We sell low-priced science and building toys to shops and schools, and have no solar kit in the range. We need one box from which a child builds a walking dinosaur, then takes it apart and builds something else.

1. Three working builds, one at a time: a dinosaur that walks and bites, a beetle that walks on six legs and works its pincer, and a vehicle that rolls and spins a drill.
2. Sunlight is the only power: 1.5 V and about 0.11 W in full sun. No battery.
3. In full sun, each build keeps moving on a smooth, level table without stalling.
4. A pace that the eye can follow: at most 75 strides a minute.
5. When shade stops the dinosaur at any point of its stride, it stays standing.
6. For children of eight and over, to EN 71-1. They assemble everything by hand, the drive included, without screws, liquid glue or soldering.
7. Changing from one build to another needs no tools and doesn't open up the drive. The kit survives at least 20 changes.
8. Each finished build fits in 150 x 90 x 90 mm and weighs no more than 65 g.
9. 200,000 boxes a year.
10. This is a cheap product. Cost matters more than finish, and parts that serve more than one build are welcome.

---

**A tenth of a watt at the panel**

Power decides this toy, so I start there. The panel gives 1.5 V and 75 mA, or 0.11 W. A small coreless motor, 6 mm across and 12 long, turns at 10,000 rpm on 1.2 V. On this current I expect about 0.075 mN·m from it when stalled.

The pace limit is 75 strides a minute, with one turn of the crank to a stride. At 1.5 V the motor reaches 12,500 rpm, so I need at least 12,500 / 75 = 167 to 1. Four spur stages give 40/8 x (40/12)³ = 185 to 1. If half the power gets through, the crank has 0.075 x 185 x 0.5 = 6.9 mN·m at stall.

A worm would save gears. With perhaps 30 % efficiency it leaves 4.2 mN·m, too little once the pivots rub. Three spur stages would need two steps of about 6 to 1. At module 0.4 that means wheels of some 73 teeth, 29 mm across, in a case only 33 high.

The crank's throw follows from the torque. A build at the 65 g limit weighs 0.64 N, and lifting it on a 4.7 mm throw takes 3.0 mN·m. A 7 mm throw takes 4.5, and pivot friction of 1.6 to 2.9 on top could stall it. I keep 4.7.

**One power unit for three builds**

Three complete toys would need three motors and three panels, and those are the dear parts. Instead one gearbox, one head with its panel, one tail and six blades move from build to build. I draw them again in each build that uses them, so the drawings show three gearboxes and 0.33 W of panels. A box holds one gearbox and 0.11 W.

The gearbox can't be opened at each change, so its cranks stay on for good. Their hollow, slit hubs snap through 5.66 mm holes with barbs 6.1 across. I estimate the strain there at about 2 %, close to where ABS yields, which is acceptable once but not twenty times. Legs, jaw and wheels must therefore snap on pegs, which stand on the cranks and on the body.

Those pegs are 4.6 mm, hollow and split, with barbs 5.2 across behind 4.7 bores. Each prong gives way by 0.25 mm. The barbs slope at 30 degrees on the underside too, so a limb pulls off again.

**The dinosaur: a leg that also bites**

Each leg rides on a crank pin, with its upper end guided. A slot on a fixed peg would guide it, but it slides under load, and the jaw would still need a drive. I use a 13.2 mm rocker on a peg 31.5 from the crank, with 29.5 between the leg's pivots. On the left the rocker is part of the jaw. Its end positions lie where the leg and crank add up to 34.2 or leave 24.8, which swings the jaw by 42 degrees once a stride. The right leg has a plain link of the same length.

For balance, each sole reaches 18 mm ahead of its hip, and its bars run 11.5 mm past the middle plane, so one foot can carry the body. Head and jaw hang forward, so their walls are 1.0 and 1.05 mm. The tail's is 2.5, as a counterweight. I estimate the centre of mass at 3 mm ahead of the crank shaft. With the hip 4.7 behind the shaft, that is 7.7 ahead of the hip.

**The beetle: two cranks for six legs**

Six cranks would need more geared shafts. Instead each crank pin carries the middle leg and rocks a T-shaped lever, hung 17.8 mm above the shaft. The lever swings through 2 x asin(4.7 / 17.8) = 31 degrees, and its forks drive the front and rear legs against the middle one. The two cranks are opposed, so three feet are down at a time.

The tail becomes the horn, and the pincer hangs from it on a strut. A sloping cam on the drill's spindle pushes the pincer shut by about 11 degrees, and its weight opens it.

**The vehicle and its drill**

The rear wheels have to go on off-centre pins. A pocket in each wheel fits over the crank's cam, which centres and drives it. The front wheels idle on the jaw's pegs. With axles 31.5 apart, 29.3 mm wheels leave 2.2 between them.

The drill needs an axis at right angles. A second output wheel turns a 24-tooth crown gear, which drives a 10-tooth pinion, so the drill turns 2.4 times for each turn of the wheels, or 130 rpm at 1.2 V. The six beetle legs become its flutes. They reach 21.0 mm from an axis 23.7 above the floor, and clear it by 2.7.

**Materials, and what moulding asks**

At 200,000 boxes, everything plastic is injection moulded. Shells, limbs and case are ABS, which springs well enough for the catches. Gears are acetal, which runs dry. Walls are mostly 1.0 to 1.3 mm. Nearly all parts come from straight-pull tools, with windows under the barbs so that the steel can reach them. Only the drill's core needs slides.

Shafts are cut from drawn steel wire: 2 mm round, and hexagon 1.8 across flats. The hexagon measures 2.08 over its corners, so one compound gear with a 2.14 bore turns on both kinds and serves three places. The long hexagon, 27.8 mm, bottoms in both cranks and leaves each 0.2 clear of the case, however hard a child pushes.

Motor and panel are bought, and arrive soldered to their leads. The panel lies on two pads of foam tape. Slots 0.5 wide squeeze the 0.6 mm leads in the head and in the case, to keep a pull off the solder; how much they hold is to be measured.

**Building and rebuilding**

The right case half is the tray. One crank snaps in, then the motor. The two output wheels are laid on their stops, and their shafts are pushed home through them. The pins, the gears from the third to the first, the spindle and the crown follow. The left half latches over them, and the second crank goes on. A notch in each crank's rim is set to a hole in its case half. These holes lie opposite, which keeps the cranks opposed.

In the dinosaur, the head goes on last. It is set down 3.9 mm behind its place and pushed forward until it clicks; pushed back, it lifts off on a spare loop of lead.

**Against the brief**

1. Three builds: met in layout. Their gaits are to be tested.
2. Sun only, 1.5 V and 0.11 W: met.
3. No stalling: to be tested, and the thinnest margin here. I estimate the dinosaur's peak at 3.6 mN·m, or 5.2 to 6.5 with pivot friction, against about 7 at stall. Running, the motor gives only 0.065 x 185 x 0.5 = 6.0, so before release pivot friction must be measured at 2.4 or less, or the throw must shrink. The beetle should ask for 3.8 to 5.3. The vehicle's load, from wheels and drill, is still to be worked out. Weak sun will stop them.
4. Pace: not shown yet, with 54 turns a minute at 1.2 V and 68 at 1.5 V, both without load. Hardly loaded, the panel's three cells can reach about 1.8 V, which makes 81. Walking slows that; strides are to be counted in full sun, and more than 75 calls for a slower motor.
5. Standing when stopped: to be tested. The body nods as it changes feet. At 11 degrees, a mass 45 mm up moves 8.6 forward; with the 7.7 above that makes 16.3 of the 18 available. If it tips, the soles must reach further forward. There is no balance control, so slopes are a risk.
6. Hand assembly: met in layout, by pressing and snapping; whether a child is strong enough for the tight presses is to be tested. The brief leaves the whole drive to the child, so the two output wheels come loose as well; ready pressed on their shafts, they would take two steps of the drive away. The right crank's hub and a boss in the case stop them at their places as the shafts are pushed home. The long shaft is pressed into wheel and crank at once, so that push is the first to test. EN 71-1: to be tested. The drill ends blunt, 1.8 mm across.
7. Changes without tools, gears undisturbed: met in layout. I expect a limb to need a pull of 7 to 22 N, which is to be tested with children. The pin that carries the vehicle's roof sits flush in the gearbox, where fingers can't grip it, but it can stay there in all builds. Twenty changes: to be tested on the pegs and pressed dowels. The head's hooks are a weak spot, and I expect them to start yielding at about 10 N on the snout. That stays open: they must become thicker than their 1.7 mm, or get deeper ribs.
8. Size: met, against 150 x 90 x 90 mm. The dinosaur is 135 x 52 x 80 mm, the beetle about 130 x 75 x 65 and the vehicle about 110 x 48 x 54. Mass: met on estimates of 45, 55 and 50 g against 65, to be weighed.
9. 200,000 a year: the processes suit it, but capacity isn't shown. Six blades a box make 1.2 million a year; mould cavities, cycle times and the supply of motors and panels have to be worked out.
10. Cost: not costed; motor, panel and moulds must be priced before release. Sharing the power unit, tail and blades is the main saving.

design.py (build123d, millimetres) builds the pieces and their assembly, and ends with product, the parts list, where each made piece names the folder of its shop programs. Its other words: bodies: what moves as one, the first standing still; joins: how the copies of a body hold; joints: a tree, each at 0 in the pose drawn; stops: copies that meet at the end of a range; loops: pins that close a linkage; couples: gears, screws, belts and cables; followers: pushed along until they touch; cables: drawn only; order: each copy with the way it comes from, and how far; show: about six seconds of the product at work; yearly: how many are made in a year; spec: the ratings, loads, sizes and flows of such a product; drives: what moves each axis; tolerances: datums, sizes and fits that matter, by piece. Part 1 of 3:

FILE: design.py
"""Solar three-in-one kit: snap-together pieces that make a dinosaur which walks and bites, a beetle which walks
and works its pincer, and a vehicle which rolls and spins its drill, when the sun shines on the panel.

The three builds stand side by side. A box holds one gearbox, one solar module, one tail and six blades,
which go from build to build; here they are drawn again in each build that uses them, simplified.


Side pieces are drawn as seen from the figure's left: X toward the tail, Y up, Z outward from the
middle plane. The right-hand ones are their mirror images. The gearbox has its origin on the crank shaft."""
import functools
import math
from collections import namedtuple

from build123d import *


ON = None  # in an outline: (x, y) is a sharp corner, (x, y, r) a rounded one, (x, y, ON) a point on a curve
DRAFT = 1  # degrees
FINE_DRAFT = 0.6  # on pegs, bosses and ribs
SHUT_DRAFT = 3  # where steel shuts on steel
WALL = 1.3
BLEND = 0.6  # in the inside corners of shells
RIB = 1.1
PRESS = 0.04  # interference of the motor, the tongues and the gears on hexagon shafts
KNURL_PRESS = 0.02  # under the knurls of the round shafts
CRUSH = 0.06  # by which the flats of a six-sided socket grip a round pin
CLIP_GRIP = 0.08  # by which a clip is drawn into its pin
LAND = 2  # length of a seat that grips without draft
PLAY = 0.2  # end float and running clearance

# Walking linkage: on each side a crank, the leg as coupler, and a rocker on the front peg
HIP_HEIGHT = 31
BODY_TILT = 35
CRANK_THROW = 4.7
CRANK_ANGLE = -80  # left crank pin, from the rearward level
JAW_CENTRES = 31.5
LEG_CENTRES = 29.5
ROCKER_CENTRES = 13.2

# Gears
MODULE = 0.4
WHEEL_TEETH = 40
PINION_TEETH = 12
MOTOR_TEETH = 8
SPINDLE_TEETH = 10
SHIFT = 0.3  # plus on pinions, minus on wheels
BACKLASH = 0.04  # off each tooth
WHEEL_FACE = 1.2
PINION_FACE = 2.6
LONG_PINION_FACE = 4.5
HUB_D = 4.4
OUTPUT_HUB = 1
GEAR_BORE = 2.14  # runs on the round pins and on the corners of the hexagon
GATE_WELL = (5.4, 2.6, 0.4)  # sinks the gate's stub in a wheel, clear of all thrust faces: radius of its place, diameter, depth
CROWN_MODULE = 0.5
CROWN_TEETH = 24
CROWN_D = 13.5
CROWN_RIM = 1.15
CROWN_BACK = 4.6
CROWN_RING = 0.5
CROWN_SPACER_D = 3.7  # the hub runs on to the output wheel, and so sets the depth of the mesh
CROWN_GRIP = 2.5  # length of its press on the hexagon
CROWN_TOOTH = (0.66, 0.44)  # thickness on the pitch plane at the inner and outer end
OUTPUT_LEVEL = -5  # right-hand face of each wheel
SECOND_LEVEL = OUTPUT_LEVEL + WHEEL_FACE + PLAY + PINION_FACE
THIRD_LEVEL = -2.9
FIRST_LEVEL = 1.3
FIRST_ANGLE = 87  # from the crank shaft to the first gear
MOTOR_ANGLE = 50  # from the first gear to the motor
CROWN_ANGLE = 120  # from the third gear to the crown shaft

# Shafts and drill take-off
ROUND_D = 2
ROUND_LENGTH = 18
HEX_AF = 1.8
SHORT_HEX = 18.6
LONG_HEX = 27.8  # bottoms in both cranks, and so sets their end float
SHAFT_CHAMFER = 0.2
KNURL = 3.3  # length at each end of a round shaft
SPINDLE_END = -21.2  # bottoms in its pinion, as the other end does in the coupling
SPINDLE_PINION_END = -20.3
COUPLING_D = 5.5
COUPLING_TIP = -47.2
COUPLING_FLANGE = (-39.1, 9, 1.2)  # front face, diameter, thickness
COUPLING_END = -33.9
COUPLING_SOCKET = (3.4, 2.9, 6.5)  # for the drill core: diameter, across its flat, depth
SPINDLE_RIBS = (-33, -25.7)
CRADLE = (2.7, 1.9)  # half width of these ribs, and place of the two that tie them

# Motor: coreless, 6 x 12
MOTOR_D = 6
MOTOR_L = 12
MOTOR_SHAFT = 0.8
MOTOR_SHAFT_OUT = 5
MOTOR_NOSE = 2.2
MOTOR_FRONT = 0.2
LEAD_D = 0.6
LEAD_PITCH = 1.2
LEAD_GRIP = 0.5  # width of the slots that squeeze a lead's sleeve

# Gearbox case
CASE_W = 10.5
CASE_CHAMFER = 1.1
CASE_TOP = 23.3
CASE_CHEST = -5.7
CASE_BOTTOM = -10
CASE_FRONT = -34.8
CASE_NOSE = -40.7
REAR_TOP = (13, CASE_TOP)
REAR_BOTTOM = (10.4, -5)
CASE_MAIN = [(CASE_FRONT, CASE_CHEST, 1.6), (-19.6, CASE_CHEST, 1), (-14.7, CASE_BOTTOM, 1.6), (5, CASE_BOTTOM, 1.6), (*REAR_BOTTOM, 1.6), (*REAR_TOP, 1.6), (-12.3, CASE_TOP, 1.6), (CASE_FRONT, 12.5, 1.6)]
CASE_SNOUT = [(CASE_NOSE, 0.8), (-36, -3.6), (-30, -3.6), (-30, 14.4), (CASE_NOSE, 14.4)]
SNOUT_W = 6.3
CREST_TOP = 19.6
CREST_BROW = (CASE_NOSE, 15.8)
CASE_CREST = [(CASE_NOSE, 9), (-19, 9), (-19, CREST_TOP), (-37.3, CREST_TOP), CREST_BROW]
CREST_W = 4.2
CASE_BLOCK = [(CASE_FRONT, CASE_CHEST, 1.6), (-25, CASE_CHEST, 1.6), (-25, 6.6, 2.5), (CASE_FRONT, 6.6, 1.6)]
BLOCK_W = 13
CRANK_RECESS = [(-10.7, -12), (14, -12), (14, 11), (-10.7, 11, 9)]
RECESS_DEPTH = 0.2
PINION_BUMP = [(3.9, 14, 1.6), (8.9, 14, 1.6), (8.9, CASE_TOP), (3.9, CASE_TOP)]
PINION_BUMP_W = 12.5
MOTOR_BUMP = [(1.9, 13.2, 4.2), (10.9, 13.2, 4.2), (10.9, CASE_TOP), (1.9, CASE_TOP)]
MOTOR_BUMP_W = 14.8
MOTOR_SEAT = [(2.3, 13.4, 4), (11.7, 13.4), (12.4, 22.6), (2.3, 22.6)]
MOTOR_SEAT_END = 1.2
MOTOR_RIBS = (0.7, (30, 150, 270))  # crush ribs along the drafted seat: width and places
MOTOR_SEAT_CORE = (10.4, 21)
SIGHT_HOLE = (-13, 14.7, 5)
TIMING_HOLE = (10.6, 41, 2)  # from the crank shaft: distance, direction in the right half, diameter; the left one lies opposite
SIDE_RIB = (-18.3, 12.8, 17.2, 1.2)  # place, from, to, height
LEAD_RIBS = (-3.4, 19.3)  # place and lower end of the rib that grips the leads; a bar ties it to the dowel's boss
LEAD_LEVEL = -4.7  # at which the leads run to the motor
BOSS_D = 4.4
CORE_PIN_D = 1.4  # takes the bulk out of thick places
DOWEL_BOSS_D = (4.2, 3.4)  # round a hole, under a dowel
DOWEL_D = 2
DOWEL_LENGTH = 3
CASE_DOWELS = [(-23.6, 0.2), (-6.6, 18.2)]
CASE_LATCHES = [((0, CASE_BOTTOM), -90), ((-15.2, 21.91), 115.64)]  # middle, and the way it faces
NOSE_TAB = ((-38.35, -1.4), 226.9)
TAB = (5.4, 1.05, 3)  # wide, thick, lap
LATCH = (2.1, 1.3, 0.45)  # its nub: wide, long, high
LEAD_NOTCH = (-9.5, 2.2, 1)  # place, length, depth in each half
EAR = [(1, 22.6), (7.6, 22.6), (6.7, 28, 2.4), (1.9, 28, 2.4)]
EAR_HOLE = (4.3, 25.5, 2.4)
EAR_SPAN = (1.5, 4)
NOSE_PEG = (-34.5, 17.8)
NOSE_PEG_D = 2.4
NOSE_PEG_TIP = 6.8
FORKS = (8.3, 21.8)  # down the rear face from its top corner; the lower one holds the tail
FORK = (6.2, 4.4, 2.2)  # wide, long, thick in each half
FORK_PIN = (3, 2.7)  # diameter, and how far off the rear face
FORK_CATCH = 0.15  # on each side
FORK_ROOT = 1.05  # each prong is thinned to this from the inside, so that it springs
SHOULDER = (-22.3, -8.3)
SHOULDER_CLIP = (5.4, 7.8)
CLIP_CATCH = 0.13  # on each side
CLIP_WALL = 1
CLIP_REACH = 1.7

# Split pegs with two barbs
PEG_D = 4.6
PEG_BORE = 2.2
PEG_SLOT = (1, 7.4)  # wide, deep
BARB_D = 5.2
BARB = (2.2, 1.2)  # wide, long
BARB_FACET = 10  # slope of the two facets that run along the peg under each barb
BARB_RAMP = 30  # of the underside, from the axis: a pull cams the peg shut, and the limb comes off for the next build
PIVOT_BORE = 4.7  # at the barbs, where the drafted peg is slimmest
JAW_PEG_CATCH = 19.6  # where the barbs' undersides meet the edge of a bore
LONG_PEG = (-23.5, 17.8, 21.3)
REAR_PEG = (0, 17.8, 19.4)

# Crank
CRANK_D = 18.5
CRANK_FACE = CASE_W - RECESS_DEPTH + PLAY
CRANK_HUB_D = 5.6
CRANK_HUB_BORE = 3.2
CRANK_HUB_SLOT = 1.8
CRANK_HUB_END = OUTPUT_HUB - OUTPUT_LEVEL  # the right one stops the output wheel as the long axle goes in
CRANK_BEARING_D = 5.66  # 0.1 over the drafted hub
CRANK_BEARING_END = 7.1
CRANK_PRESS = 0.025  # on the hexagon shaft
CRANK_BARB_D = 6.1
CRANK_HUB_ROOT = 11.5  # the hub is hollow and slit up to here, and closed round the hexagon beyond
CRANK_POCKET = (8.8, 12.6)  # diameter and floor
CRANK_MARK = 0.9  # depth of the notch in the rim that is set to the timing hole
CRANK_CAM = [(-6, 0, ON), (-3.6, -5, ON), (2.5, -5.7, ON), (8.6, -2, 3), (8.6, 2, 3), (2.5, 5.7, ON), (-3.6, 5, ON)]
CRANK_CAM_TOP = 14.8
CRANK_PIN_CATCH = 22.2

# Leg, from the crank pin
LEG_IN = CRANK_CAM_TOP + PLAY
THIGH = [(8.9, 3.4, 1.5), (4.2, 10.9, ON), (-2.4, 15.7, 4), (-11.6, 11.1, ON), (-17, 0.6, ON), (-16.6, -10, 4), (-11.7, -13.2, ON), (-6.2, -15.4, 1), (1.9, -6.8, ON)]
THIGH_FACE = [(7.4, 3.1, 1.2), (3.3, 8.7, ON), (-2.1, 11.9, 3), (-8.9, 7.8, ON), (-13.3, -0.5, ON), (-14.3, -9.4, 3), (-10.6, -12.2, ON), (-6.4, -14.2, 0.8), (1.3, -6.2, ON)]
THIGH_LEVELS = [(18, 0.04), (21.5, 0.2), (23.8, 0.57), (25.2, 1.05), (26.2, 1.7)]  # height, and how far the outline has gone over into that of the face
THIGH_WALL = 1.1
THIGH_BLEND = 0.6
THIGH_OUT = 25.9
THIGH_CROWN = (-3, 0, 90)  # middle and radius of the domed face
HIP_BOSS_D = 9.2
HIP_RECESS_D = 7
UPPER_ARM = (6.4, 5.4)  # wide at the thigh and at the pin
UPPER_ARM_ROOT = 12  # from the hip, inside the thigh
UPPER_ARM_ROOM = 2.9
UPPER_ARM_OUT = 19.2
ROCKER_PIN_D = 3.2
ROCKER_BORE = 3.45
ROCKER_SEAT = 17.7  # the pin stands in a recess, and runs in a boss under its lever
ROCKER_BOSS_D = 5.4
SOLE_H = 3.3
FOOT_BOTTOM = SOLE_H - HIP_HEIGHT
SHIN = [(0, -7.4), (6.3, -12.1, 2.5), (6.6, -15.5, 2.5), (-1.4, FOOT_BOTTOM), (-12.6, FOOT_BOTTOM), (-17.2, -25.9), (-17.2, -24.6, 0.4), (-12.2, -23.8, 0.4), (-11.2, -24.9), (-7.4, -21.8, ON), (-5.1, -13)]
SHIN_ROOM = [(0.4, -9.6, 0.5), (5, -12.8, 1), (5.2, -15.2, 1), (-2.1, -26.1, 0.5), (-8.8, -26.1, 0.4), (-5.3, -21.8, 4), (-3.7, -15, 0.5)]
SHIN_OUT = 21.4
TOE_TAPER = (-8, -17.6, 18.4)  # from, to, and the toe's outer side there
ANKLE_PAD = [(-2.4, -20.6), (-0.1, -22.9), (-3, -25.9), (-5.4, -23.6)]
ANKLE_RIB = ((-2.7, -23.25), 46, 3.2, 1)  # on the pad: middle, direction, length, height
TOE = [(-17.2, -25.9), (-13.4, -26.6), (-12.2, -23.8, 0.4), (-17.2, -24.6, 0.4)]
TOE_IN = 1  # by which the claw stands out on the inner side
KNEE_NOTCH = [(-0.4, -8.3), (0.9, -9.8), (-3.7, -13.9), (-5.1, -12.6)]
KNEE_DEPTH = 0.35
KNEE_SEAM = [(0.4, -7.2), (1.6, -8.7), (-1.8, -12.6), (-1, -13.4), (-4.2, -16.6), (-6.6, -15.2)]
FOOT_TEETH = (-11.2, -7.1, -3)
FOOT_TOOTH = (2, 3, 3)  # wide, long, thick
FOOT_BEAD = [(0.1, -0.1), (0.65, 0.4), (0.85, 0.4), (1.15, -0.1)]  # on the front tooth: up from its tip, out from its side

# Sole, from the point under the crank pin
SOLE_FRONT = -18
SOLE_LENGTH = 45
SOLE_OUT = 22
SOLE_WIDTH = 33.5
RAIL_IN = 15.8
RAIL_PAD_IN = 13.6
SOLE_FINGER = (1.05, 1.4, 1.05)  # springs over the bead of the foot: thick, clear of the floor, slit round it
BAR = (5.8, 2.4, 1.3)  # wide, high, chamfer

# Jaw, from its pivot
JAW_IN = BLOCK_W + PLAY
JAW_OUT = 18.8
JAW_RING = (8.6, JAW_PEG_CATCH - PLAY)
JAW_WALL = 1.05  # jaw and head are kept light, as they hang ahead of the toes
JAW_TOP = 0.8
JAW_BOTTOM = -6
JAW_SIDE = [(-36, JAW_BOTTOM), (-1.2, JAW_BOTTOM, 5), (3.1, -2.6, 2), (3.1, 8.4, 1.6), (-5.7, 8.1, 1), (-11.5, -1.6, 0.8), (-13.3, JAW_TOP, 0.9), (-36, JAW_TOP)]
JAW_PLAN = [(-33.5, -1), (-32.8, 8, ON), (-30.3, 16, 1.6), (-20, 17.7, ON), (-8, JAW_OUT, 20), (6, JAW_OUT), (6, -1)]
CHIN_LEAN = 1.9
CHIN_BACK = -24
MOUTH = [(CHIN_BACK - 0.6, -3), (CHIN_BACK, 11, 1), (-11, JAW_IN), (40, JAW_IN), (40, -3)]
CHIN_SOCKET = [(-30.7, -5, 0.4), (-25.6, -5, 0.4), (-25.6, -0.2, 0.4), (-32, -0.2, 0.4)]
CHIN_TONGUE = 3
JAW_SOCKET = (-15.6, -2.6, 2.4)
LEVER_ROOT = 17
LEVER_PLATE = (UPPER_ARM_OUT + PLAY, 20.9)
LEVER_STEP = ((4.9, -1), (7.1, 5.5))
LEVER_END_D = 5.6
LINK_HUB_D = 7.2  # the right leg has a link in place of a jaw lever
LINK_WEB = ([(4.3, -2.4, 0.5), (10.2, -1.9, 0.5), (10.2, 1.9, 0.5), (4.3, 2.4, 0.5)], 0.35)  # sunk inside its rim: outline, depth

# Arm, from its shoulder pin; X runs from the claw to the shoulder
ARM_ANGLE = 47
FOREARM = [(-11.5, -0.2), (-10.8, -1.1), (-9.2, 0.1), (-7.3, -2.9, 0.8), (-2.1, -3, 1), (-1, -1.7, 0.5), (-2.2, 1.1, 0.5), (-8.6, 2.1, 0.6)]
ARM_LUG = [(-2.6, -2), (-0.2, -2.1, 1), (2, 0, 1), (1.5, 1.6, 1), (-0.2, 3, 0.5), (-2.6, 0.3)]
ARM_SPAN = (SHOULDER_CLIP[1] + PLAY, 11, 12.5)  # inner side, lug's and forearm's outer side
ARM_PIN_D = 3
ARM_FLANGE = (4.8, 1)  # its rim stops the pin at the clip's seat

# Tail, from the gearbox's top rear corner: top and bottom of each section, how far down its crease lies, and its half widths
TAIL_SECTIONS = [
    ((0.5, 1.2), (-20.5, -19.2), 0.5, 10.2, 12.1, 10.6),
    ((7, -3.2), (-11.5, -27.6), 0.62, 10.3, 12.4, 10.6),
    ((13, -7), (1, -30.2), 0.62, 10.2, 12.5, 10.6),
    ((19.5, -9.8), (15, -28.8), 0.58, 9.9, 12.1, 10.1),
    ((26, -10.1), (27.2, -25.2), 0.58, 9, 10.7, 8.9),
    ((33, -8.7), (36.6, -19.4), 0.6, 7.5, 8.8, 7.4),
    ((40, -5.8), (43.6, -12.7), 0.6, 5.7, 6.5, 5.5),
    ((47, -2.4), (49.1, -4.9), 0.5, 3.6, 3.9, 3.5),
]
TAIL_EDGE = 0.4
TAIL_CREASE = 1.5
TAIL_WALL = 2.5  # even all over; the tail is the head's counterweight
PAST_TAIL = 14  # clear of its widest section
TAIL_LOBE = 3.9  # stands off the rear face
TAIL_NOTCH = (10.8, 3, 4.4, 1.7)  # down the rear face, off it, radius, bevel
TAIL_HEEL = (1.2, 24.5)  # the root slants from so far off the rear face, at the notch, to touch it so far down
TAIL_MOUTH = (9.5, 10.4, 7)  # how far it reaches down the rear face and off it, and its half width
TAIL_SLOT = (13, 20, 1.6)  # the mouth narrows to a slot along the back, for the jaw strut: from and to off the rear face, half width
TAIL_WINDOW = (24.6, 26.2, 1.9)  # in its back: from, to, half width
TAIL_RELIEF = (16.7, 23.3, 3.4)  # in its root, for the gearbox's latch under the horn: from and to down the rear face, half width
HORN_SEAT = (4.6, -4.9)  # as the beetle's horn, the tail is pressed on the nose pegs here
HORN_BOSS_D = 4.6
TAIL_SEAM = [(20.6, -8), (18.4, -20.4), (7.6, -31)]
SEAM = (0.7, 0.3)  # wide, deep
STRUT_PIVOT = (11, -15)  # this dowel lies bare between its bosses, and carries the jaw strut
TAIL_DOWELS = [(-8.7, -20.7), STRUT_PIVOT, (28, -16.6)]
TAIL_TIP_ROOM = ([(39.6, -9.4), (40.6, -10.8), (45.4, -6.9, 0.3), (44.6, -5.9, 0.3)], 2.2)  # outline and depth
TAIL_VENTS = [HORN_SEAT, TAIL_DOWELS[0]]
TAIL_VENT_D = 1
TAIL_VENT_FLOOR = 7

# Head, from the top of its rear edge: X toward the tail, Z square to the panel
HEAD_AT = (-11.5, 78.7)
HEAD_TILT = 5
HEAD_PLANS = [  # height; rear middle, rear corner, cheek, widest point, front corner, front middle
    (-18, 2.6, (1, 17.2), (-19, 19.7), (-37.6, 20.8), (-49.8, 18.3), -52.2),
    (-8, 2, (0.3, 16.9), (-19, 19.4), (-37, 20.5), (-48.3, 17.7), -50.8),
    (4, 0.9, (-0.6, 16.5), (-19, 19), (-36.3, 20.1), (-45, 16.7), -47),
]
HEAD_SLOPES = [(4, 15.6, 18), (-12, 15.7, 19.5), (-24, 15.5, 21), (-37, 14.4, 22.3), (-46, 14.2, 21), (-54, 13.8, 19.4)]  # X, half width at the two heights below
SLOPE_HEIGHTS = (3, -9)
HEAD_BROW = [(-56, 0), (-26.9, 0, 0.6), (-24.5, 2.8, 1), (-12, 2, ON), (5, -1.2), (5, 8), (-56, 8)]
HEAD_RIM = [(-80, -16), (-33.9, -16.6), (-33.5, -15, 0.9), (-31.4, -15, 0.9), (-30.8, -16.6), (-28.5, -16.6, 1), (-24.6, -13.8, 2), (-15.3, -14, 1.5), (-9.6, -7.6, 2), (0, -10.1, 3), (30, -10.1), (30, -40), (-80, -40)]
HEAD_EDGE = 0.5
HEAD_WALL = 1
HEAD_BLEND = 0.5  # in its inside corners
PAST_HEAD = 22  # clear of its widest point
DECK_TOP = -1.6  # the ledges under the panel's two ends
DECK_WELL = -2.3  # between them; the pads lie on it, and the leads pass over it
DECK_BOTTOM = -3.3
RECESS = [(-0.8, -13.1), (-0.8, 13.1), (-44.2, 13.1, 0.8), (-45.4, 0, ON), (-44.2, -13.1, 0.8)]
WINDOWS = [(-42.6, -32.4, 10.9), (-29.6, -27, 2.8), (-24.4, -15, 7), (-11.9, -1.2, 7)]  # from, to, half width
EYE = [(-22.8, 1), (-25.7, -1.4), (-24.6, -4), (-21.3, -4), (-20.1, -1.6)]
EYE_DEPTH = 0.2
CHEEK_SEAM = -21.9
SNOUT_FACET = [(-47.5, 0.4), (-50, -3.4), (-53, -3.4), (-53, 0.4)]
HEAD_SOCKET = (-28.6, 9.5, 3, -12)  # X, Y, bore, lower end: for the beetle's side members
BALL_FORK = (2.9, 5, -10)  # inner half width, length, lower end: for the vehicle's post
FORK_PIP = (-7.3, 2.4, 0.25)  # on each of its cheeks: level, diameter, height
HEAD_RIB = -13.2
HEAD_STOP = (-27.9, 1.1)  # where it meets the crest, and its rear end: the head cannot tip back
BROW_ROOMS = [(-43, -29.8, -1), (-23, -14.2, 0.4), (-12.2, -7, 0)]  # beside the recess: from and to along X, and ceiling
BROW_ROOM_SPAN = (14.1, 15.3)
HEAD_SLIDE = 3.9  # the head is set down so far behind its place, and pushed forward along the crest's brow
HEAD_HOOK = (CREST_W + 0.2, 8.4, 0.4, 1.7)  # under each nose peg: inner and outer side, reach ahead of the peg's axis, thickness
HEAD_GUSSET = (-7.2, 9.3)  # ribs that tie each hook to the walls and the cross rib: lower edge, inner side of the one that passes the tongue
HEAD_TONGUE = (0.95, 3.9, 0.95, 0.8)  # springs over the peg's tip: from and to ahead of its axis, thickness, reach below it
HEAD_BARB = (0.3, 25, 33)  # on the tongue: depth, slope going on, slope coming off
HEAD_PLAY = 0.08  # at the tip of each nose peg
LEAD_CLIP = (-3.6, -2.6, -5.8)  # front end, top and lower edge of the finger that grips each lead
SLACK_LOOP = (-4.6, -7.8)  # front end and level of the spare lead that lets the head come off

# Solar panel and its pads
PANEL_AT = -22.2
PANEL = (42, 25.5)
PANEL_BOARD = 0.8
PANEL_RESIN = 1.6
CELL = (36.5, 6.6, 7.1)  # long, wide, pitch
CELLS = 3
FINGERS = 4
FINGER = (0.14, 0.15)  # wide, thick
SOLDER_PADS = (0.7, 2.5, 3)  # X, Y, diameter
SOLDER_HEIGHT = 0.6
PAD = (20, 5, 1)
PAD_CORNER = 0.5
PAD_AT = (-18.4, 10.1)

# Blade, the beetle's leg and the drill's flute: X from its top to its tip, Z from the face that lies on a carrier to its spine
BLADE_LENGTH = 32.5
BLADE_DEPTH = 14
BLADE_WALL = 1
BLADE_HALF = 6.2
BLADE_TIP = 1  # half width
BLADE_KNEE = 26  # where the spine turns toward the tip
BLADE_PLAN = [(0, 5.3), (0.9, BLADE_HALF), (5, BLADE_HALF), (BLADE_KNEE, 2.55), (BLADE_LENGTH, BLADE_TIP)]  # X, half width
BLADE_ROOM_END = (29.6, 1.75)  # the tip is solid beyond
BLADE_SPINE = (1.85, 5.5)  # half width, and the level at which its facets meet the widest sides
BLADE_BACK = [(0, 0), (1.8, BLADE_DEPTH), (BLADE_KNEE, BLADE_DEPTH), (BLADE_LENGTH, 11)]
BLADE_RIM = [(4.8, 0), (5.3, 0.8), (8, 1.2), (14.5, 6), (BLADE_LENGTH, 10)]
BLADE_NOTCH = (3.6, 2.4)  # in its top end: half width, depth
BLADE_SLOT = (3.1, 11.7, 2)  # for a fin of the drill core: from, to, width
BLADE_GROOVE = (24.5, 1.3, 0.35)  # for the core's collar: middle, width, depth
BLADE_BOX = (17.5, 24, 1.7, 5.4)  # the socket on its open side: from, to, half width, level of its mouth
BLADE_BOX_WEB = 18.2  # from here on the socket is joined to the sides
BLADE_TAB = (1.1, 4.7, 2.5)  # from, to, height
BEAD = 0.2  # by which a tab catches behind its slot
BLADES = 6

# Drill, measured along the gearbox
PLUG_LENGTH = 5.5
DRILL_FLANGE = (11, 1.3)  # diameter, thickness
DRILL_SHAFT_D = 3.8
DRILL_SEAT = 3.6  # radius at which the spines lie
DRILL_FIN = 5.8  # radius
FIN_PRESS = 0.09  # the slotted spine gives
DRILL_CONE = [(-79.2, 3.2, 1.9), (-80, 5.3, 2.1), (-91.6, 1.7, 1.15), (-93, 0.9, 0.8)]  # place, radius of its four ribs and of the flutes between
DRILL_RIB = 1.3

# Wheels
WHEEL_R = 14.65
RIM = (12.1, 13.3)  # inner and outer radius
TREAD = (15, 20.3, 23.4)  # inner side, where the long bars meet the short lugs, outer side
LUGS = 36
LUG_W = 1.24
LUG_SHOULDER = (1.2, 0.9)  # along the axis, inward
WHEEL_WEB = (21, 22.2)
WHEEL_HUB_D = 7.8
WHEEL_BOSS = (8.6, 22.8)  # on a front wheel: diameter, height
KEY_SPAN = (12.2, 23.8)  # a rear wheel has a raised pocket that fits over the crank's cam
KEY_PLAY = 0.12
KEY_WEB = 2.6  # the pocket is filled round the pin from here on
BARB_ROOM_D = 5.8

# Vehicle
VEHICLE_AT = (-65, 200)
VEHICLE_CRANK = -65
DRILL_TURN = 50
ROOF_AT = (12.6, 35.7)  # the head's rim rests on the long pegs
ROOF_TILT = -2
POST_THICK = 2.8
POST_FORK = [(-1.3, 1.9), (0, 2.1), (3.6, 2.3), (6, 1.4)]  # from the pin toward the roof: X, half height
POST_BARREL_D = 5.3

# Beetle: on each side the crank pin rocks a T lever, whose forks swing the front and rear legs against the middle one.
# The middle leg rides on the crank pin and slides along the lever, so it lifts the body and three feet are down at a time.
BEETLE_AT = (-195, 300)
BEETLE_CRANK = 75  # the left middle leg is lifted: it stands on its two other left feet and the right middle one
HORN_ANGLE = 161.3  # the tail's cross pin lies on the gearbox's latch
BACK_AT = (-5.2, 37)  # the head, turned round
BACK_TILT = 8
LEVER_SPAN = (CRANK_CAM_TOP + PLAY, 17.2)
LEVER_HALF = 4.8  # of its stem
SLIDE_HUB_D = 6.6  # the middle carrier's hub runs in the stem
LEVER_FORK = (9.6, 14.4, 3.5)  # bottom of the slot, end, half height
GUIDE_PIN = 6  # below the lever's pivot
SLIDE_PIN = (3, 4.6)  # diameter of guide and drive pins, and of their shoulders
SLOT_PLAY = 0.15
PIVOT_HUB_D = 7.8
CARRIER_SPAN = (21, 22.7)
CARRIER_HALF = 7.7
CARRIER_ARM = 12.2
CARRIER_FOOT = 10.4  # below its pivot
LEG_DROP = 3.7  # from a carrier's pivot down to the top of its blade
MIDDLE_RISE = 14.7  # from the crank pin up to the top of the middle blade: with the cranks level, all six feet are down
MIDDLE_REACH = 4.2  # of the middle carrier past its slot, so that it never drops off the tip of the rear peg
MEMBER_PLATE = (9.2, CASE_W)
MEMBER_FLANGE = 5  # inner edge
MEMBER_HEEL = 17.5  # its lower edge is level up to here
MEMBER_OUTLINE = [(21, 11.5, 2), (42, 14.5, 2)]  # and then rises
MEMBER_TOP = (20, 25.2)  # its upper edge is level from here on
MEMBER_END = [(44, 16.5, 0.8), (47, 15.8, 0.8), (54, 22, 0.8), (50.5, 26.3, 0.8), (44, 26.3, 0.8)]
MEMBER_END_OUT = 16
MEMBER_DOWELS = [(30.5, 19.5), (40, 19.5)]
MEMBER_BOSS_D = (4.8, 3.4)  # round a hole, under a dowel
MEMBER_PIN = (5.5, 4.4)  # goes so far into the head's socket; diameter of its shoulder

# Beetle's pincer, with the strut on which it hangs from the horn and the swash cam that pushes it shut
PINCER_SECTIONS = [  # place; level and half width of its belly and of its crease
    (-75.5, 11, 2.5, 12.8, 3.5), (-69, 6.6, 3.4, 9.2, 5.2), (-62.5, 2.5, 4.6, 6.2, 7), (-56, -0.4, 6, 4.6, 8.6),
    (-49.5, -2.1, 7.4, 4.6, 9.9), (-42.5, -3, 8.7, 5, 10.8), (-33.8, -3.3, 9.2, 5, 11.2),
]
PINCER_END = -34.4  # at the level of its highest point; it leans away from the gearbox
PINCER_TOP = [(-77, 15.6), (-68, 12.7, ON), (-59.2, 10.4, ON), (-51.6, 11.6, ON), (-43.6, 16.2, 0.6), (-42.8, 9.4, 1), (-33, 7.2)]
PINCER_WALL = 1.1
PINCER_GAP = (-43.5, 7.2)  # its cheeks pass the gearbox's snout: from, half width
PINCER_SHUT = -23.2  # lifted by hand, it meets the horn here; the cam lifts it by 11 degrees
STRUT_THICK = 2.2
STRUT_RING_D = 6.6
STRUT_HUB = 15  # its ring reaches over both bosses of the horn's dowel, so that the cam's side drag cannot cock it
STRUT_FOOT = (-57.2, -54.2, 3.4, 7)  # its tongue, pressed into the pincer: from and to along the gearbox, bottom, shoulder
STRUT_BENDS = [((-45.8, 21), (-43.4, 18.2)), ((-54.2, 16.8), (-50.6, 15.4))]  # outside and inside of each
FINGER_LEVEL = 3.1  # over the spindle's axis
SWASH = (13.5, 19, -49.9)  # diameter, slope, middle of its face along the gearbox


# ---------------------------------------------------------------- places that follow from the sizes

def polar(length, angle, origin=(0, 0)):
    return (origin[0] + length * math.cos(math.radians(angle)), origin[1] + length * math.sin(math.radians(angle)))


def lean(height, draft=DRAFT):
    return abs(height) * math.tan(math.radians(draft))


def bearing(a, b):
    return math.degrees(math.atan2(b[1] - a[1], b[0] - a[0]))


def leg_direction(hip):
    """From the crank pin to the pin of the upper arm."""
    span = math.dist(hip, JAW_PIVOT)
    return bearing(hip, JAW_PIVOT) - math.degrees(math.acos((span**2 + LEG_CENTRES**2 - ROCKER_CENTRES**2) / (2 * span * LEG_CENTRES)))


def beside(point, angle=0):
    """The place of a side piece whose origin is at point (x, z)."""
    return Pos(point[0], 0, point[1]) * Rot(90, 0, 0) * Rot(0, 0, angle)


def in_body(point):
    """A point of the gearbox, as (x, z) of the figure."""
    return polar(point[1], 90 - BODY_TILT, polar(point[0], -BODY_TILT, CRANK_AXIS))


def meshed(angle, teeth, other_teeth, toward):
    """The angle at which a gear that lies toward that direction offers a gap to the first one's tooth."""
    return toward + 180 + 180 / other_teeth - (angle - toward) * teeth / other_teeth


GEAR_CENTRES = MODULE * (WHEEL_TEETH + PINION_TEETH) / 2
THIRD_AT = (-GEAR_CENTRES, 0)
CROWN_AT = polar(GEAR_CENTRES, CROWN_ANGLE, THIRD_AT)
FIRST_AT = polar(GEAR_CENTRES, FIRST_ANGLE)
MOTOR_AT = polar(MODULE * (WHEEL_TEETH + MOTOR_TEETH) / 2, MOTOR_ANGLE, FIRST_AT)
STAGE = WHEEL_TEETH / PINION_TEETH
REDUCTION = WHEEL_TEETH / MOTOR_TEETH * STAGE**3
CASE_IN = CASE_W - WALL
LEAD_HEIGHT = CASE_TOP - WALL - 0.65
REAR_DOWN = bearing(REAR_TOP, REAR_BOTTOM)

CRANK_AXIS = (0, HIP_HEIGHT - polar(CRANK_THROW, CRANK_ANGLE)[1])
JAW_PIVOT = in_body((-JAW_CENTRES, 0))
LEFT_HIP = polar(CRANK_THROW, CRANK_ANGLE, CRANK_AXIS)
RIGHT_HIP = polar(-CRANK_THROW, CRANK_ANGLE, CRANK_AXIS)
LEG_ANGLE = leg_direction(LEFT_HIP)
RIGHT_LEG_TURN = leg_direction(RIGHT_HIP) - LEG_ANGLE
LEFT_PIN = polar(LEG_CENTRES, LEG_ANGLE, LEFT_HIP)
RIGHT_PIN = polar(LEG_CENTRES, LEG_ANGLE + RIGHT_LEG_TURN, RIGHT_HIP)
LEVER_HOLE = polar(ROCKER_CENTRES, bearing(JAW_PIVOT, LEFT_PIN))

GEARBOX = beside(CRANK_AXIS, -BODY_TILT)
HEAD = Pos(HEAD_AT[0], 0, HEAD_AT[1]) * Rot(0, -HEAD_TILT, 0)
TAIL = beside(in_body(REAR_TOP))
SPINDLE = Pos(0, CROWN_AT[1]) * Rot(0, 90, 0)  # in the gearbox: Z along the spindle, toward the rear
PANEL_LEVEL = DECK_WELL + PAD[2]


def in_head(point):
    """A point of the gearbox, as (X, Z) of the head."""
    seen = (HEAD.inverse() * GEARBOX * Pos(*point)).position
    return seen.X, seen.Z


BROW_SLOPE = bearing(in_head(CREST_BROW), in_head(CASE_CREST[3]))


def on_rear(down, off):
    """A point of the tail, measured down the gearbox's rear face and off it."""
    return polar(off, REAR_DOWN - BODY_TILT + 90, polar(down, REAR_DOWN - BODY_TILT))


def behind(down, off):
    """The same, as a point of the gearbox."""
    return polar(off, REAR_DOWN + 90, polar(down, REAR_DOWN, REAR_TOP))


def on_side(at, angle=0, side=1):
    """In the gearbox: the place of a piece on its left (1), or of the same piece turned round on its right (-1)."""
    return Pos(at[0], at[1]) * Rot(0, 0, angle) * Rot(0, 90 - 90 * side, 0)


def head_at(at, tilt, turn=0):
    """In the gearbox: the place of the head."""
    return on_side(at, tilt) * Rot(-90, 0, 0) * Rot(0, 0, turn)


def gear_turns(crank):
    """How the crank, the third, second and first gear, the motor and the crown stand in mesh."""
    third = meshed(crank, WHEEL_TEETH, PINION_TEETH, 180)
    second = meshed(third, WHEEL_TEETH, PINION_TEETH, 0)
    first = meshed(second, WHEEL_TEETH, PINION_TEETH, FIRST_ANGLE)
    return {"crank": crank, "third": third, "second": second, "first": first,
            "motor": meshed(first, WHEEL_TEETH, MOTOR_TEETH, MOTOR_ANGLE), "crown": meshed(third, PINION_TEETH, WHEEL_TEETH, CROWN_ANGLE)}


def spindle_turn(crank, wanted):
    """The turn nearest to that wanted at which the spindle's pinion meshes with the crown."""
    pitch = 360 / SPINDLE_TEETH
    turn = 180 + pitch / 2 + (gear_turns(crank)["crown"] - 180) * CROWN_TEETH / SPINDLE_TEETH
    return turn + pitch * round((wanted - turn) / pitch)


def beetle_swings(side):
    """The crank pin of that side, and the angles of its T lever and of its front and rear legs."""
    pin = polar(side * CRANK_THROW, BEETLE_CRANK)
    lever = bearing(REAR_PEG, pin) + 90
    return pin, lever, lever - math.degrees(math.asin(LEG_PITCH * math.sin(math.radians(lever)) / CARRIER_ARM))


def foot_depth(drop, angle):
    """How far a blade's tip lies below the pivot on which it swings, with its top so far below it."""
    draft = lean(BLADE_RIM[-1][1])
    return polar(drop + BLADE_LENGTH - draft, angle)[0] + polar(BLADE_TIP - draft, abs(angle))[1]


LEG_PITCH = REAR_PEG[0] - LONG_PEG[0]
MEMBER_PEG = (REAR_PEG[0] + LEG_PITCH, *LONG_PEG[1:])
LEFT_FEET = foot_depth(LEG_DROP, beetle_swings(1)[2]) - REAR_PEG[1]
RIGHT_FOOT = foot_depth(-MIDDLE_RISE, beetle_swings(-1)[1]) - beetle_swings(-1)[0][1]
BEETLE_ROLL = bearing((0, LEFT_FEET), (2 * (CARRIER_SPAN[1] + BLADE_RIM[-1][1]), RIGHT_FOOT))
BEETLE = Pos(*BEETLE_AT) * Rot(BEETLE_ROLL, 0, 0) * beside((0, (LEFT_FEET + RIGHT_FOOT) / 2))
VEHICLE = Pos(*VEHICLE_AT) * beside((0, WHEEL_R))
HORN = on_side(NOSE_PEG, HORN_ANGLE) * Pos(-HORN_SEAT[0], -HORN_SEAT[1])
BACK = head_at(BACK_AT, BACK_TILT, 180)
ROOF = head_at(ROOF_AT, ROOF_TILT)
PINCER_PIVOT = tuple((HORN * Pos(*STRUT_PIVOT)).position)[:2]
POST_TOP = tuple((ROOF * Pos(HEAD_SOCKET[0], 0, FORK_PIP[0])).position)[:2]
SWASH_TURN = spindle_turn(BEETLE_CRANK, 90)
BLADE_START = COUPLING_TIP - DRILL_FLANGE[1] - PLAY  # where the blades begin on the drill


# ---------------------------------------------------------------- sketches and drafted bodies

def outline(points, z=0, inset=0):
    """The face at height z that lies inset inside these points."""
    flat = [Vector(p[0], p[1], z) for p in points]
    count = len(flat)
    hand = math.copysign(1, sum(flat[k - 1].cross(flat[k]).Z for k in range(count)))
    inward = [Vector(0, 0, hand).cross((flat[k] - flat[k - 1]).normalized()) for k in range(count)]
    flat = [p + (a + b) * (inset / (1 + a.dot(b))) for p, a, b in zip(flat, inward, inward[1:] + inward[:1])]
    corners = [k for k, p in enumerate(points) if len(p) == 2 or p[2] is not ON]
    runs = [[flat[k % count] for k in range(a, b + 1 + count * (b <= a))] for a, b in zip(corners, corners[1:] + corners[:1])]
    sides = [Edge.make_line(*run) if len(run) == 2 else Edge.make_spline(run) for run in runs]
    cuts = []
    for k, before, after in zip(corners, sides[-1:] + sides[:-1], sides):
        bend = math.atan2((before % 1).cross(after % 0).Z, (before % 1).dot(after % 0))
        radius = max(points[k][2] - inset * math.copysign(1, bend * hand), 0.15) if len(points[k]) > 2 else 0
        cuts.append(min(radius * math.tan(abs(bend) / 2), 0.49 * before.length, 0.49 * after.length))
    sides = [s.trim(a / s.length, 1 - b / s.length) if a or b else s for s, a, b in zip(sides, cuts, cuts[1:] + cuts[:1])]
    edges = []
    for cut, before, after in zip(cuts, sides[-1:] + sides[:-1], sides):
        if cut and before.geom_type == after.geom_type == GeomType.LINE:
            edges.append(Edge.make_tangent_arc(before @ 1, before % 1, after @ 0))
        elif cut:
            edges.append(Edge.make_spline([before @ 1, after @ 0], [before % 1, after % 0]))
        edges.append(after)
    return Face(Wire(edges))


def skinned(faces, ruled=True):
    return Solid.make_loft([face.outer_wire() for face in faces], ruled)


def prism(points, z0, z1, inset=0, draft=DRAFT, bevel=0):
    """An outline drawn from z0 to z1; it narrows by the draft and may end in a bevel."""
    levels = [(z0, inset), (z1 - math.copysign(bevel, z1 - z0), inset + lean(abs(z1 - z0) - bevel, draft))]
    if bevel:
        levels.append((z1, levels[1][1] + bevel))
    return skinned([outline(points, *level) for level in levels])


def eased(solid, radius=BLEND, end=-1):
    """With the edges of its upper end (-1) or its lower one (0) rounded."""
    return solid.fillet(radius, solid.faces().sort_by(Axis.Z)[end].edges())


def fuller(points, more):
    """The same outline with larger corner radii."""
    return [(*p[:2], p[2] + more) if len(p) > 2 and p[2] is not ON else p for p in points]


def both_sides(points):
    """A half outline (x, half width), closed by its mirror image."""
    return [*points, *[(p[0], -p[1], *p[2:]) for p in points[::-1]]]


def revolved(section):
    return Solid.revolve(Plane.XZ * outline(section), 360, Axis.Z)


def post(at, d, z0, z1, draft=FINE_DRAFT, bevel=0):
    """A round boss, pin or core that is d across at z0 and narrows toward z1."""
    end, neck = d / 2 - lean(z1 - z0, draft), z1 - math.copysign(bevel, z1 - z0)
    section = [(0, z0), (d / 2, z0), *([(end, neck), (end - bevel, z1)] if bevel else [(end, z1)]), (0, z1)]
    return Pos(at[0], at[1]) * Solid.revolve(Plane.XZ * outline(section), 360, Axis.Z)


def socket(at, d, mouth, floor, lead=0.3, land=None):
    """The room of a hole with a lead-in at its mouth. With land, only so much over its floor is straight; the rest opens with draft."""
    way, depth = math.copysign(1, floor - mouth), abs(floor - mouth) - lead
    drafted = land is not None and depth > land
    wide = d / 2 + (lean(depth - land, FINE_DRAFT) if drafted else 0)
    seat = [(d / 2, floor - way * land)] if drafted and land else []
    section = [(0, mouth - way * 0.1), (wide + lead + 0.1, mouth - way * 0.1), (wide, mouth + way * lead), *seat, (d / 2, floor), (0, floor)]
    return Pos(at[0], at[1]) * Solid.revolve(Plane.XZ * outline(section), 360, Axis.Z)


def crush_socket(at, d, mouth, floor):
    """A six-sided hole for a round pin: only its flats yield, so the boss doesn't split."""
    return prism(turned(hexagon(d - CRUSH), 0, at), mouth, floor, draft=0) + socket(at, d - 0.4, mouth, floor, 0.45)

def dowel_hole(at, mouth, floor):
    """It grips the dowel, and runs on with draft to core its boss."""
    end = mouth + DOWEL_LENGTH + 0.1
    return crush_socket(at, DOWEL_D, mouth, end) + post(at, DOWEL_D - 0.2, end, floor, DRAFT)


def oblong(x0, x1, y0, y1, radius=0):
    return [(x, y, radius) if radius else (x, y) for x, y in ((x0, y0), (x1, y0), (x1, y1), (x0, y1))]


def turned(points, angle, at=(0, 0)):
    return [(*polar(p[1], angle + 90, polar(p[0], angle, at)), *p[2:]) for p in points]


def across(points, reach=60):
    """A side view (X, Z), drawn through the whole width."""
    return Solid.extrude(Plane.XZ * outline(points, -reach), (0, -2 * reach, 0))


def half_tube(at, bore, d, angle, z0, z1):
    """Half a boss, on the side that faces angle."""
    return post(at, d, z0, z1) - post(at, bore, z0, z1, -FINE_DRAFT) - prism(turned(oblong(-d, 0, -d, d), angle, at), z0, z1, draft=-FINE_DRAFT)


def hexagon(across_flats):
    return [polar(across_flats / math.sqrt(3), 60 * k) for k in range(6)]


def teeth(module, count, shift, z=0):
    """An involute gear of 20 degrees with a tooth on +X."""
    pitch, pressure = module * count / 2, math.radians(20)
    base, tip, root = pitch * math.cos(pressure), pitch + module * (1 + shift), pitch - module * (1.25 - shift)
    half = (module * (math.pi / 2 + 2 * shift * math.tan(pressure)) - BACKLASH) / (2 * pitch) + math.tan(pressure) - pressure

    def flank(radius, side, tooth):
        roll = math.acos(min(base / radius, 1))
        return Vector(*polar(radius, 360 * tooth / count + side * math.degrees(half - math.tan(roll) + roll)), z)

    low, edges = max(root, base), []
    for k in range(count):
        rise, fall = ([flank(r, side, k) for r in (low, (low + tip) / 2, tip)] for side in (-1, 1))
        edges += [Edge.make_three_point_arc(*rise), Edge.make_line(rise[2], fall[2]), Edge.make_three_point_arc(*fall[::-1])]
        gap = [fall[0], *([flank(root, 1, k), flank(root, -1, k + 1)] if root < base else []), flank(low, -1, k + 1)]
        edges += [Edge.make_line(a, b) for a, b in zip(gap, gap[1:])]
    return Face(Wire(edges))


def barb_window(at, angle, base, z0, wall, top, d=PEG_D, barb_d=BARB_D):
    """The room of the blade with which the mould forms the underside of one barb, on a peg that is d across at its base.
    Its inner corners run on the peg's surface; beyond the level wall its other sides shut on the opposite half of the mould, and lean."""
    def level(z):
        free = min(abs(top - z), abs(top - wall))
        sunk, spread = lean(abs(top - z) - free, FINE_DRAFT), lean(free, SHUT_DRAFT)
        radius, half = d / 2 - lean(top - base, FINE_DRAFT) + lean(free, FINE_DRAFT) - 0.02, BARB[0] / 2 + spread
        ridge = math.sqrt(radius**2 - half**2) + lean(half, BARB_FACET) - sunk
        side = [(ridge - lean(half + sunk, BARB_FACET), half + sunk), (barb_d / 2 + 0.3 + spread + sunk, half + sunk)]
        return outline(turned([(ridge, 0), *both_sides(side)], angle + 90, at), z)

    return skinned([level(z) for z in sorted({z0, wall, (wall + top) / 2, top})])


def barbs(at, section):
    """Two opposite barbs with this section through the axis."""
    levels = [z for _, z in section]
    strip = prism(oblong(-BARB[0] / 2 + 0.1, BARB[0] / 2 - 0.1, -CRANK_BARB_D, CRANK_BARB_D), min(levels) - 1, max(levels) + 1, draft=0)
    return [Pos(at[0], at[1]) * barb for barb in (Solid.revolve(Plane.XZ * outline(section), 360, Axis.Z) & strip).solids()]


def barb_level(catch, d):
    """The height at which the sloped underside of a peg's barbs is d across."""
    return catch + (d - PIVOT_BORE) / 2 / lean(1, BARB_RAMP)


def peg_barbs(at, catch):
    """They have a ramp each way."""
    foot_d, crest, tip = PEG_D - 1, barb_level(catch, BARB_D), catch + BARB[1]
    return barbs(at, [(foot_d / 2, barb_level(catch, foot_d)), (BARB_D / 2, crest), (BARB_D / 2, crest + 0.1), (PIVOT_BORE / 2 - 0.1, tip), (foot_d / 2, tip)])


def slit(at, width, reach, tip, root):
    """It ends in a round root."""
    r, way = width / 2, math.copysign(1, tip - root)
    wide = r + lean(tip - root, FINE_DRAFT)
    section = [(-wide, tip + way), (wide, tip + way), (r, root, r - 0.05), (-r, root, r - 0.05)]
    return Pos(at[0], at[1]) * Solid.extrude(Plane.YZ * outline(section, -reach), (2 * reach, 0, 0))


def split_peg(at, base, catch):
    """A hollow peg that is slit at its tip; each half takes a barb."""
    tip = catch + BARB[1]
    with BuildPart() as peg:
        add(post(at, PEG_D, base, tip, bevel=0.3))
        add(post(at, PEG_BORE, tip, base), mode=Mode.SUBTRACT)
        add(slit(at, PEG_SLOT[0], BARB_D, tip, tip - PEG_SLOT[1]), mode=Mode.SUBTRACT)
    return peg.part


def latch_window(at, facing):
    return prism(turned(oblong(0, 2 * TAB[1], -LATCH[0] / 2 - PLAY, LATCH[0] / 2 + PLAY), facing, at), -LATCH[1] - PLAY, TAB[2] + 1, draft=-DRAFT)


def lap_tab(at, facing):
    """It stands on the outside of one half, and laps over the other with a lead-in."""
    wide, thick, lap = TAB
    root = prism(turned(oblong(-0.7, thick, -wide / 2, wide / 2), facing, at), 0, lap, bevel=0.3)
    tongue = across([(0.03, 0), (thick, 0), (thick, -lap), (LATCH[2] + 0.05, -lap), (0.03, 0.8 - lap)], wide / 2)
    return root + Pos(*at) * Rot(0, 0, facing) * tongue


def latch_half(at, facing, loop):
    """A tab with a window, or the nub that it springs over as the two walls give."""
    if loop:
        return lap_tab(at, facing) - latch_window(at, facing)
    return prism(turned(oblong(-0.7, LATCH[2], -LATCH[0] / 2, LATCH[0] / 2), facing, at), 0, LATCH[1])


def clip_room(at, facing, d, catch, reach, back, root_gap, z0, z1):
    """The seat of a C-clip for a pin of diameter d, and its flared mouth, which ends reach from the pin's axis.
    Behind the seat the jaws stand free, root_gap apart, down to the wall, which lies back from that axis."""
    neck = d / 2 - catch
    relief = [(-back / 2, root_gap / 2, 0.6), (-d / 5, neck)] if root_gap > 2 * neck + 0.01 else []
    side = [(-back, root_gap / 2, 0.5), *relief, (d / 4, neck), (reach + 0.3, neck + lean(reach + 0.3 - d / 4, 15))]
    return post(at, d - CLIP_GRIP, z0, z1, 0) + prism(turned([*side, *[(p[0], -p[1], *p[2:]) for p in side[::-1]]], facing, at), z0, z1, draft=0)


def mirrored(part, plane=Plane.XY):
    with BuildPart() as other:
        add(part.mirror(plane))
    return other.part


# ---------------------------------------------------------------- gearbox

def case_bodies(right, inset=0):
    """The bodies that make up a case half, or with inset its room."""
    bump = (MOTOR_BUMP, MOTOR_BUMP_W, 0.6) if right else (PINION_BUMP, PINION_BUMP_W, 0.6)
    bodies = [(CASE_MAIN, CASE_W, CASE_CHAMFER), (CASE_SNOUT, SNOUT_W, 0.8), (CASE_CREST, CREST_W, 0.6), (CASE_BLOCK, BLOCK_W, 0.6), bump]
    return [prism(points, 0, width - inset, inset, bevel=0 if inset else bevel) for points, width, bevel in bodies]


def case_rooms(right):
    """The room of a half, with its large inside corners rounded."""
    return [eased(prism(fuller(CASE_MAIN, BLEND), 0, CASE_IN, WALL)), *case_bodies(right, WALL)[1 : 4 if right else 5]]


def case_pegs():
    """Place, foot and barb height of the jaw peg, and of the two pegs that carry the beetle's legs."""
    return [((-JAW_CENTRES, 0), BLOCK_W, JAW_PEG_CATCH), (LONG_PEG[:2], CASE_W, LONG_PEG[2]), (REAR_PEG[:2], CASE_W, REAR_PEG[2])]


def case_windows():
    """The long peg stands on the sloping wall: its two blades rise from the seam, and the upper one runs outside the case."""
    windows = []
    for at, base, catch in case_pegs():
        long = at == LONG_PEG[:2]
        windows += [barb_window(at, angle, base, 0 if long else base - 2 * WALL, 0 if long and not angle else base - WALL, barb_level(catch, BARB_D)) for angle in (0, 180)]
    return windows


def fork(down):
    """One of the two C-clips on the rear face."""
    wide, long, thick = FORK
    pin_d, off = FORK_PIN
    body = prism(turned([(down - wide / 2, -0.6), (down + wide / 2, -0.6), (down + wide / 2, long, 0.5), (down - wide / 2, long, 0.5)], REAR_DOWN, REAR_TOP), 0, thick, draft=0)
    return body - clip_room(turned([(down, off)], REAR_DOWN, REAR_TOP)[0], REAR_DOWN + 90, pin_d, FORK_CATCH, long - off, off + 0.2, wide - 2 * FORK_ROOT, 0, thick)


def nose_bore(d, z0, z1):
    return Plane.YZ * post((CROWN_AT[1], 0), d, z0, z1, 0)


def lead_notch():
    return prism(oblong(LEAD_NOTCH[0] - LEAD_NOTCH[1] / 2, LEAD_NOTCH[0] + LEAD_NOTCH[1] / 2, CASE_TOP - 2, CASE_TOP + 1), 0, LEAD_NOTCH[2], draft=5)


def lead_slot():
    """It opens toward the seam; both leads are pushed down to its floor, where it squeezes them."""
    floor, half = LEAD_D + 0.1 - LEAD_LEVEL, LEAD_GRIP / 2
    side = [(half + 0.25, -0.1), (half, floor - 3 * LEAD_D), (half, floor)]
    section = [(LEAD_HEIGHT + way * v, z) for way, points in ((1, side), (-1, side[::-1])) for v, z in points]
    return Solid.extrude(Plane.YZ * outline(section, LEAD_RIBS[0] - RIB), (2 * RIB, 0, 0))


def shoulder_clip():
    reach = ARM_PIN_D / 2 + CLIP_WALL
    return turned([(-reach, 3.3), (-reach, -0.5), (-reach - 0.2, -CLIP_REACH, 0.3), (reach + 0.2, -CLIP_REACH, 0.3), (reach, -0.5), (reach, 3.3)], 0, SHOULDER)
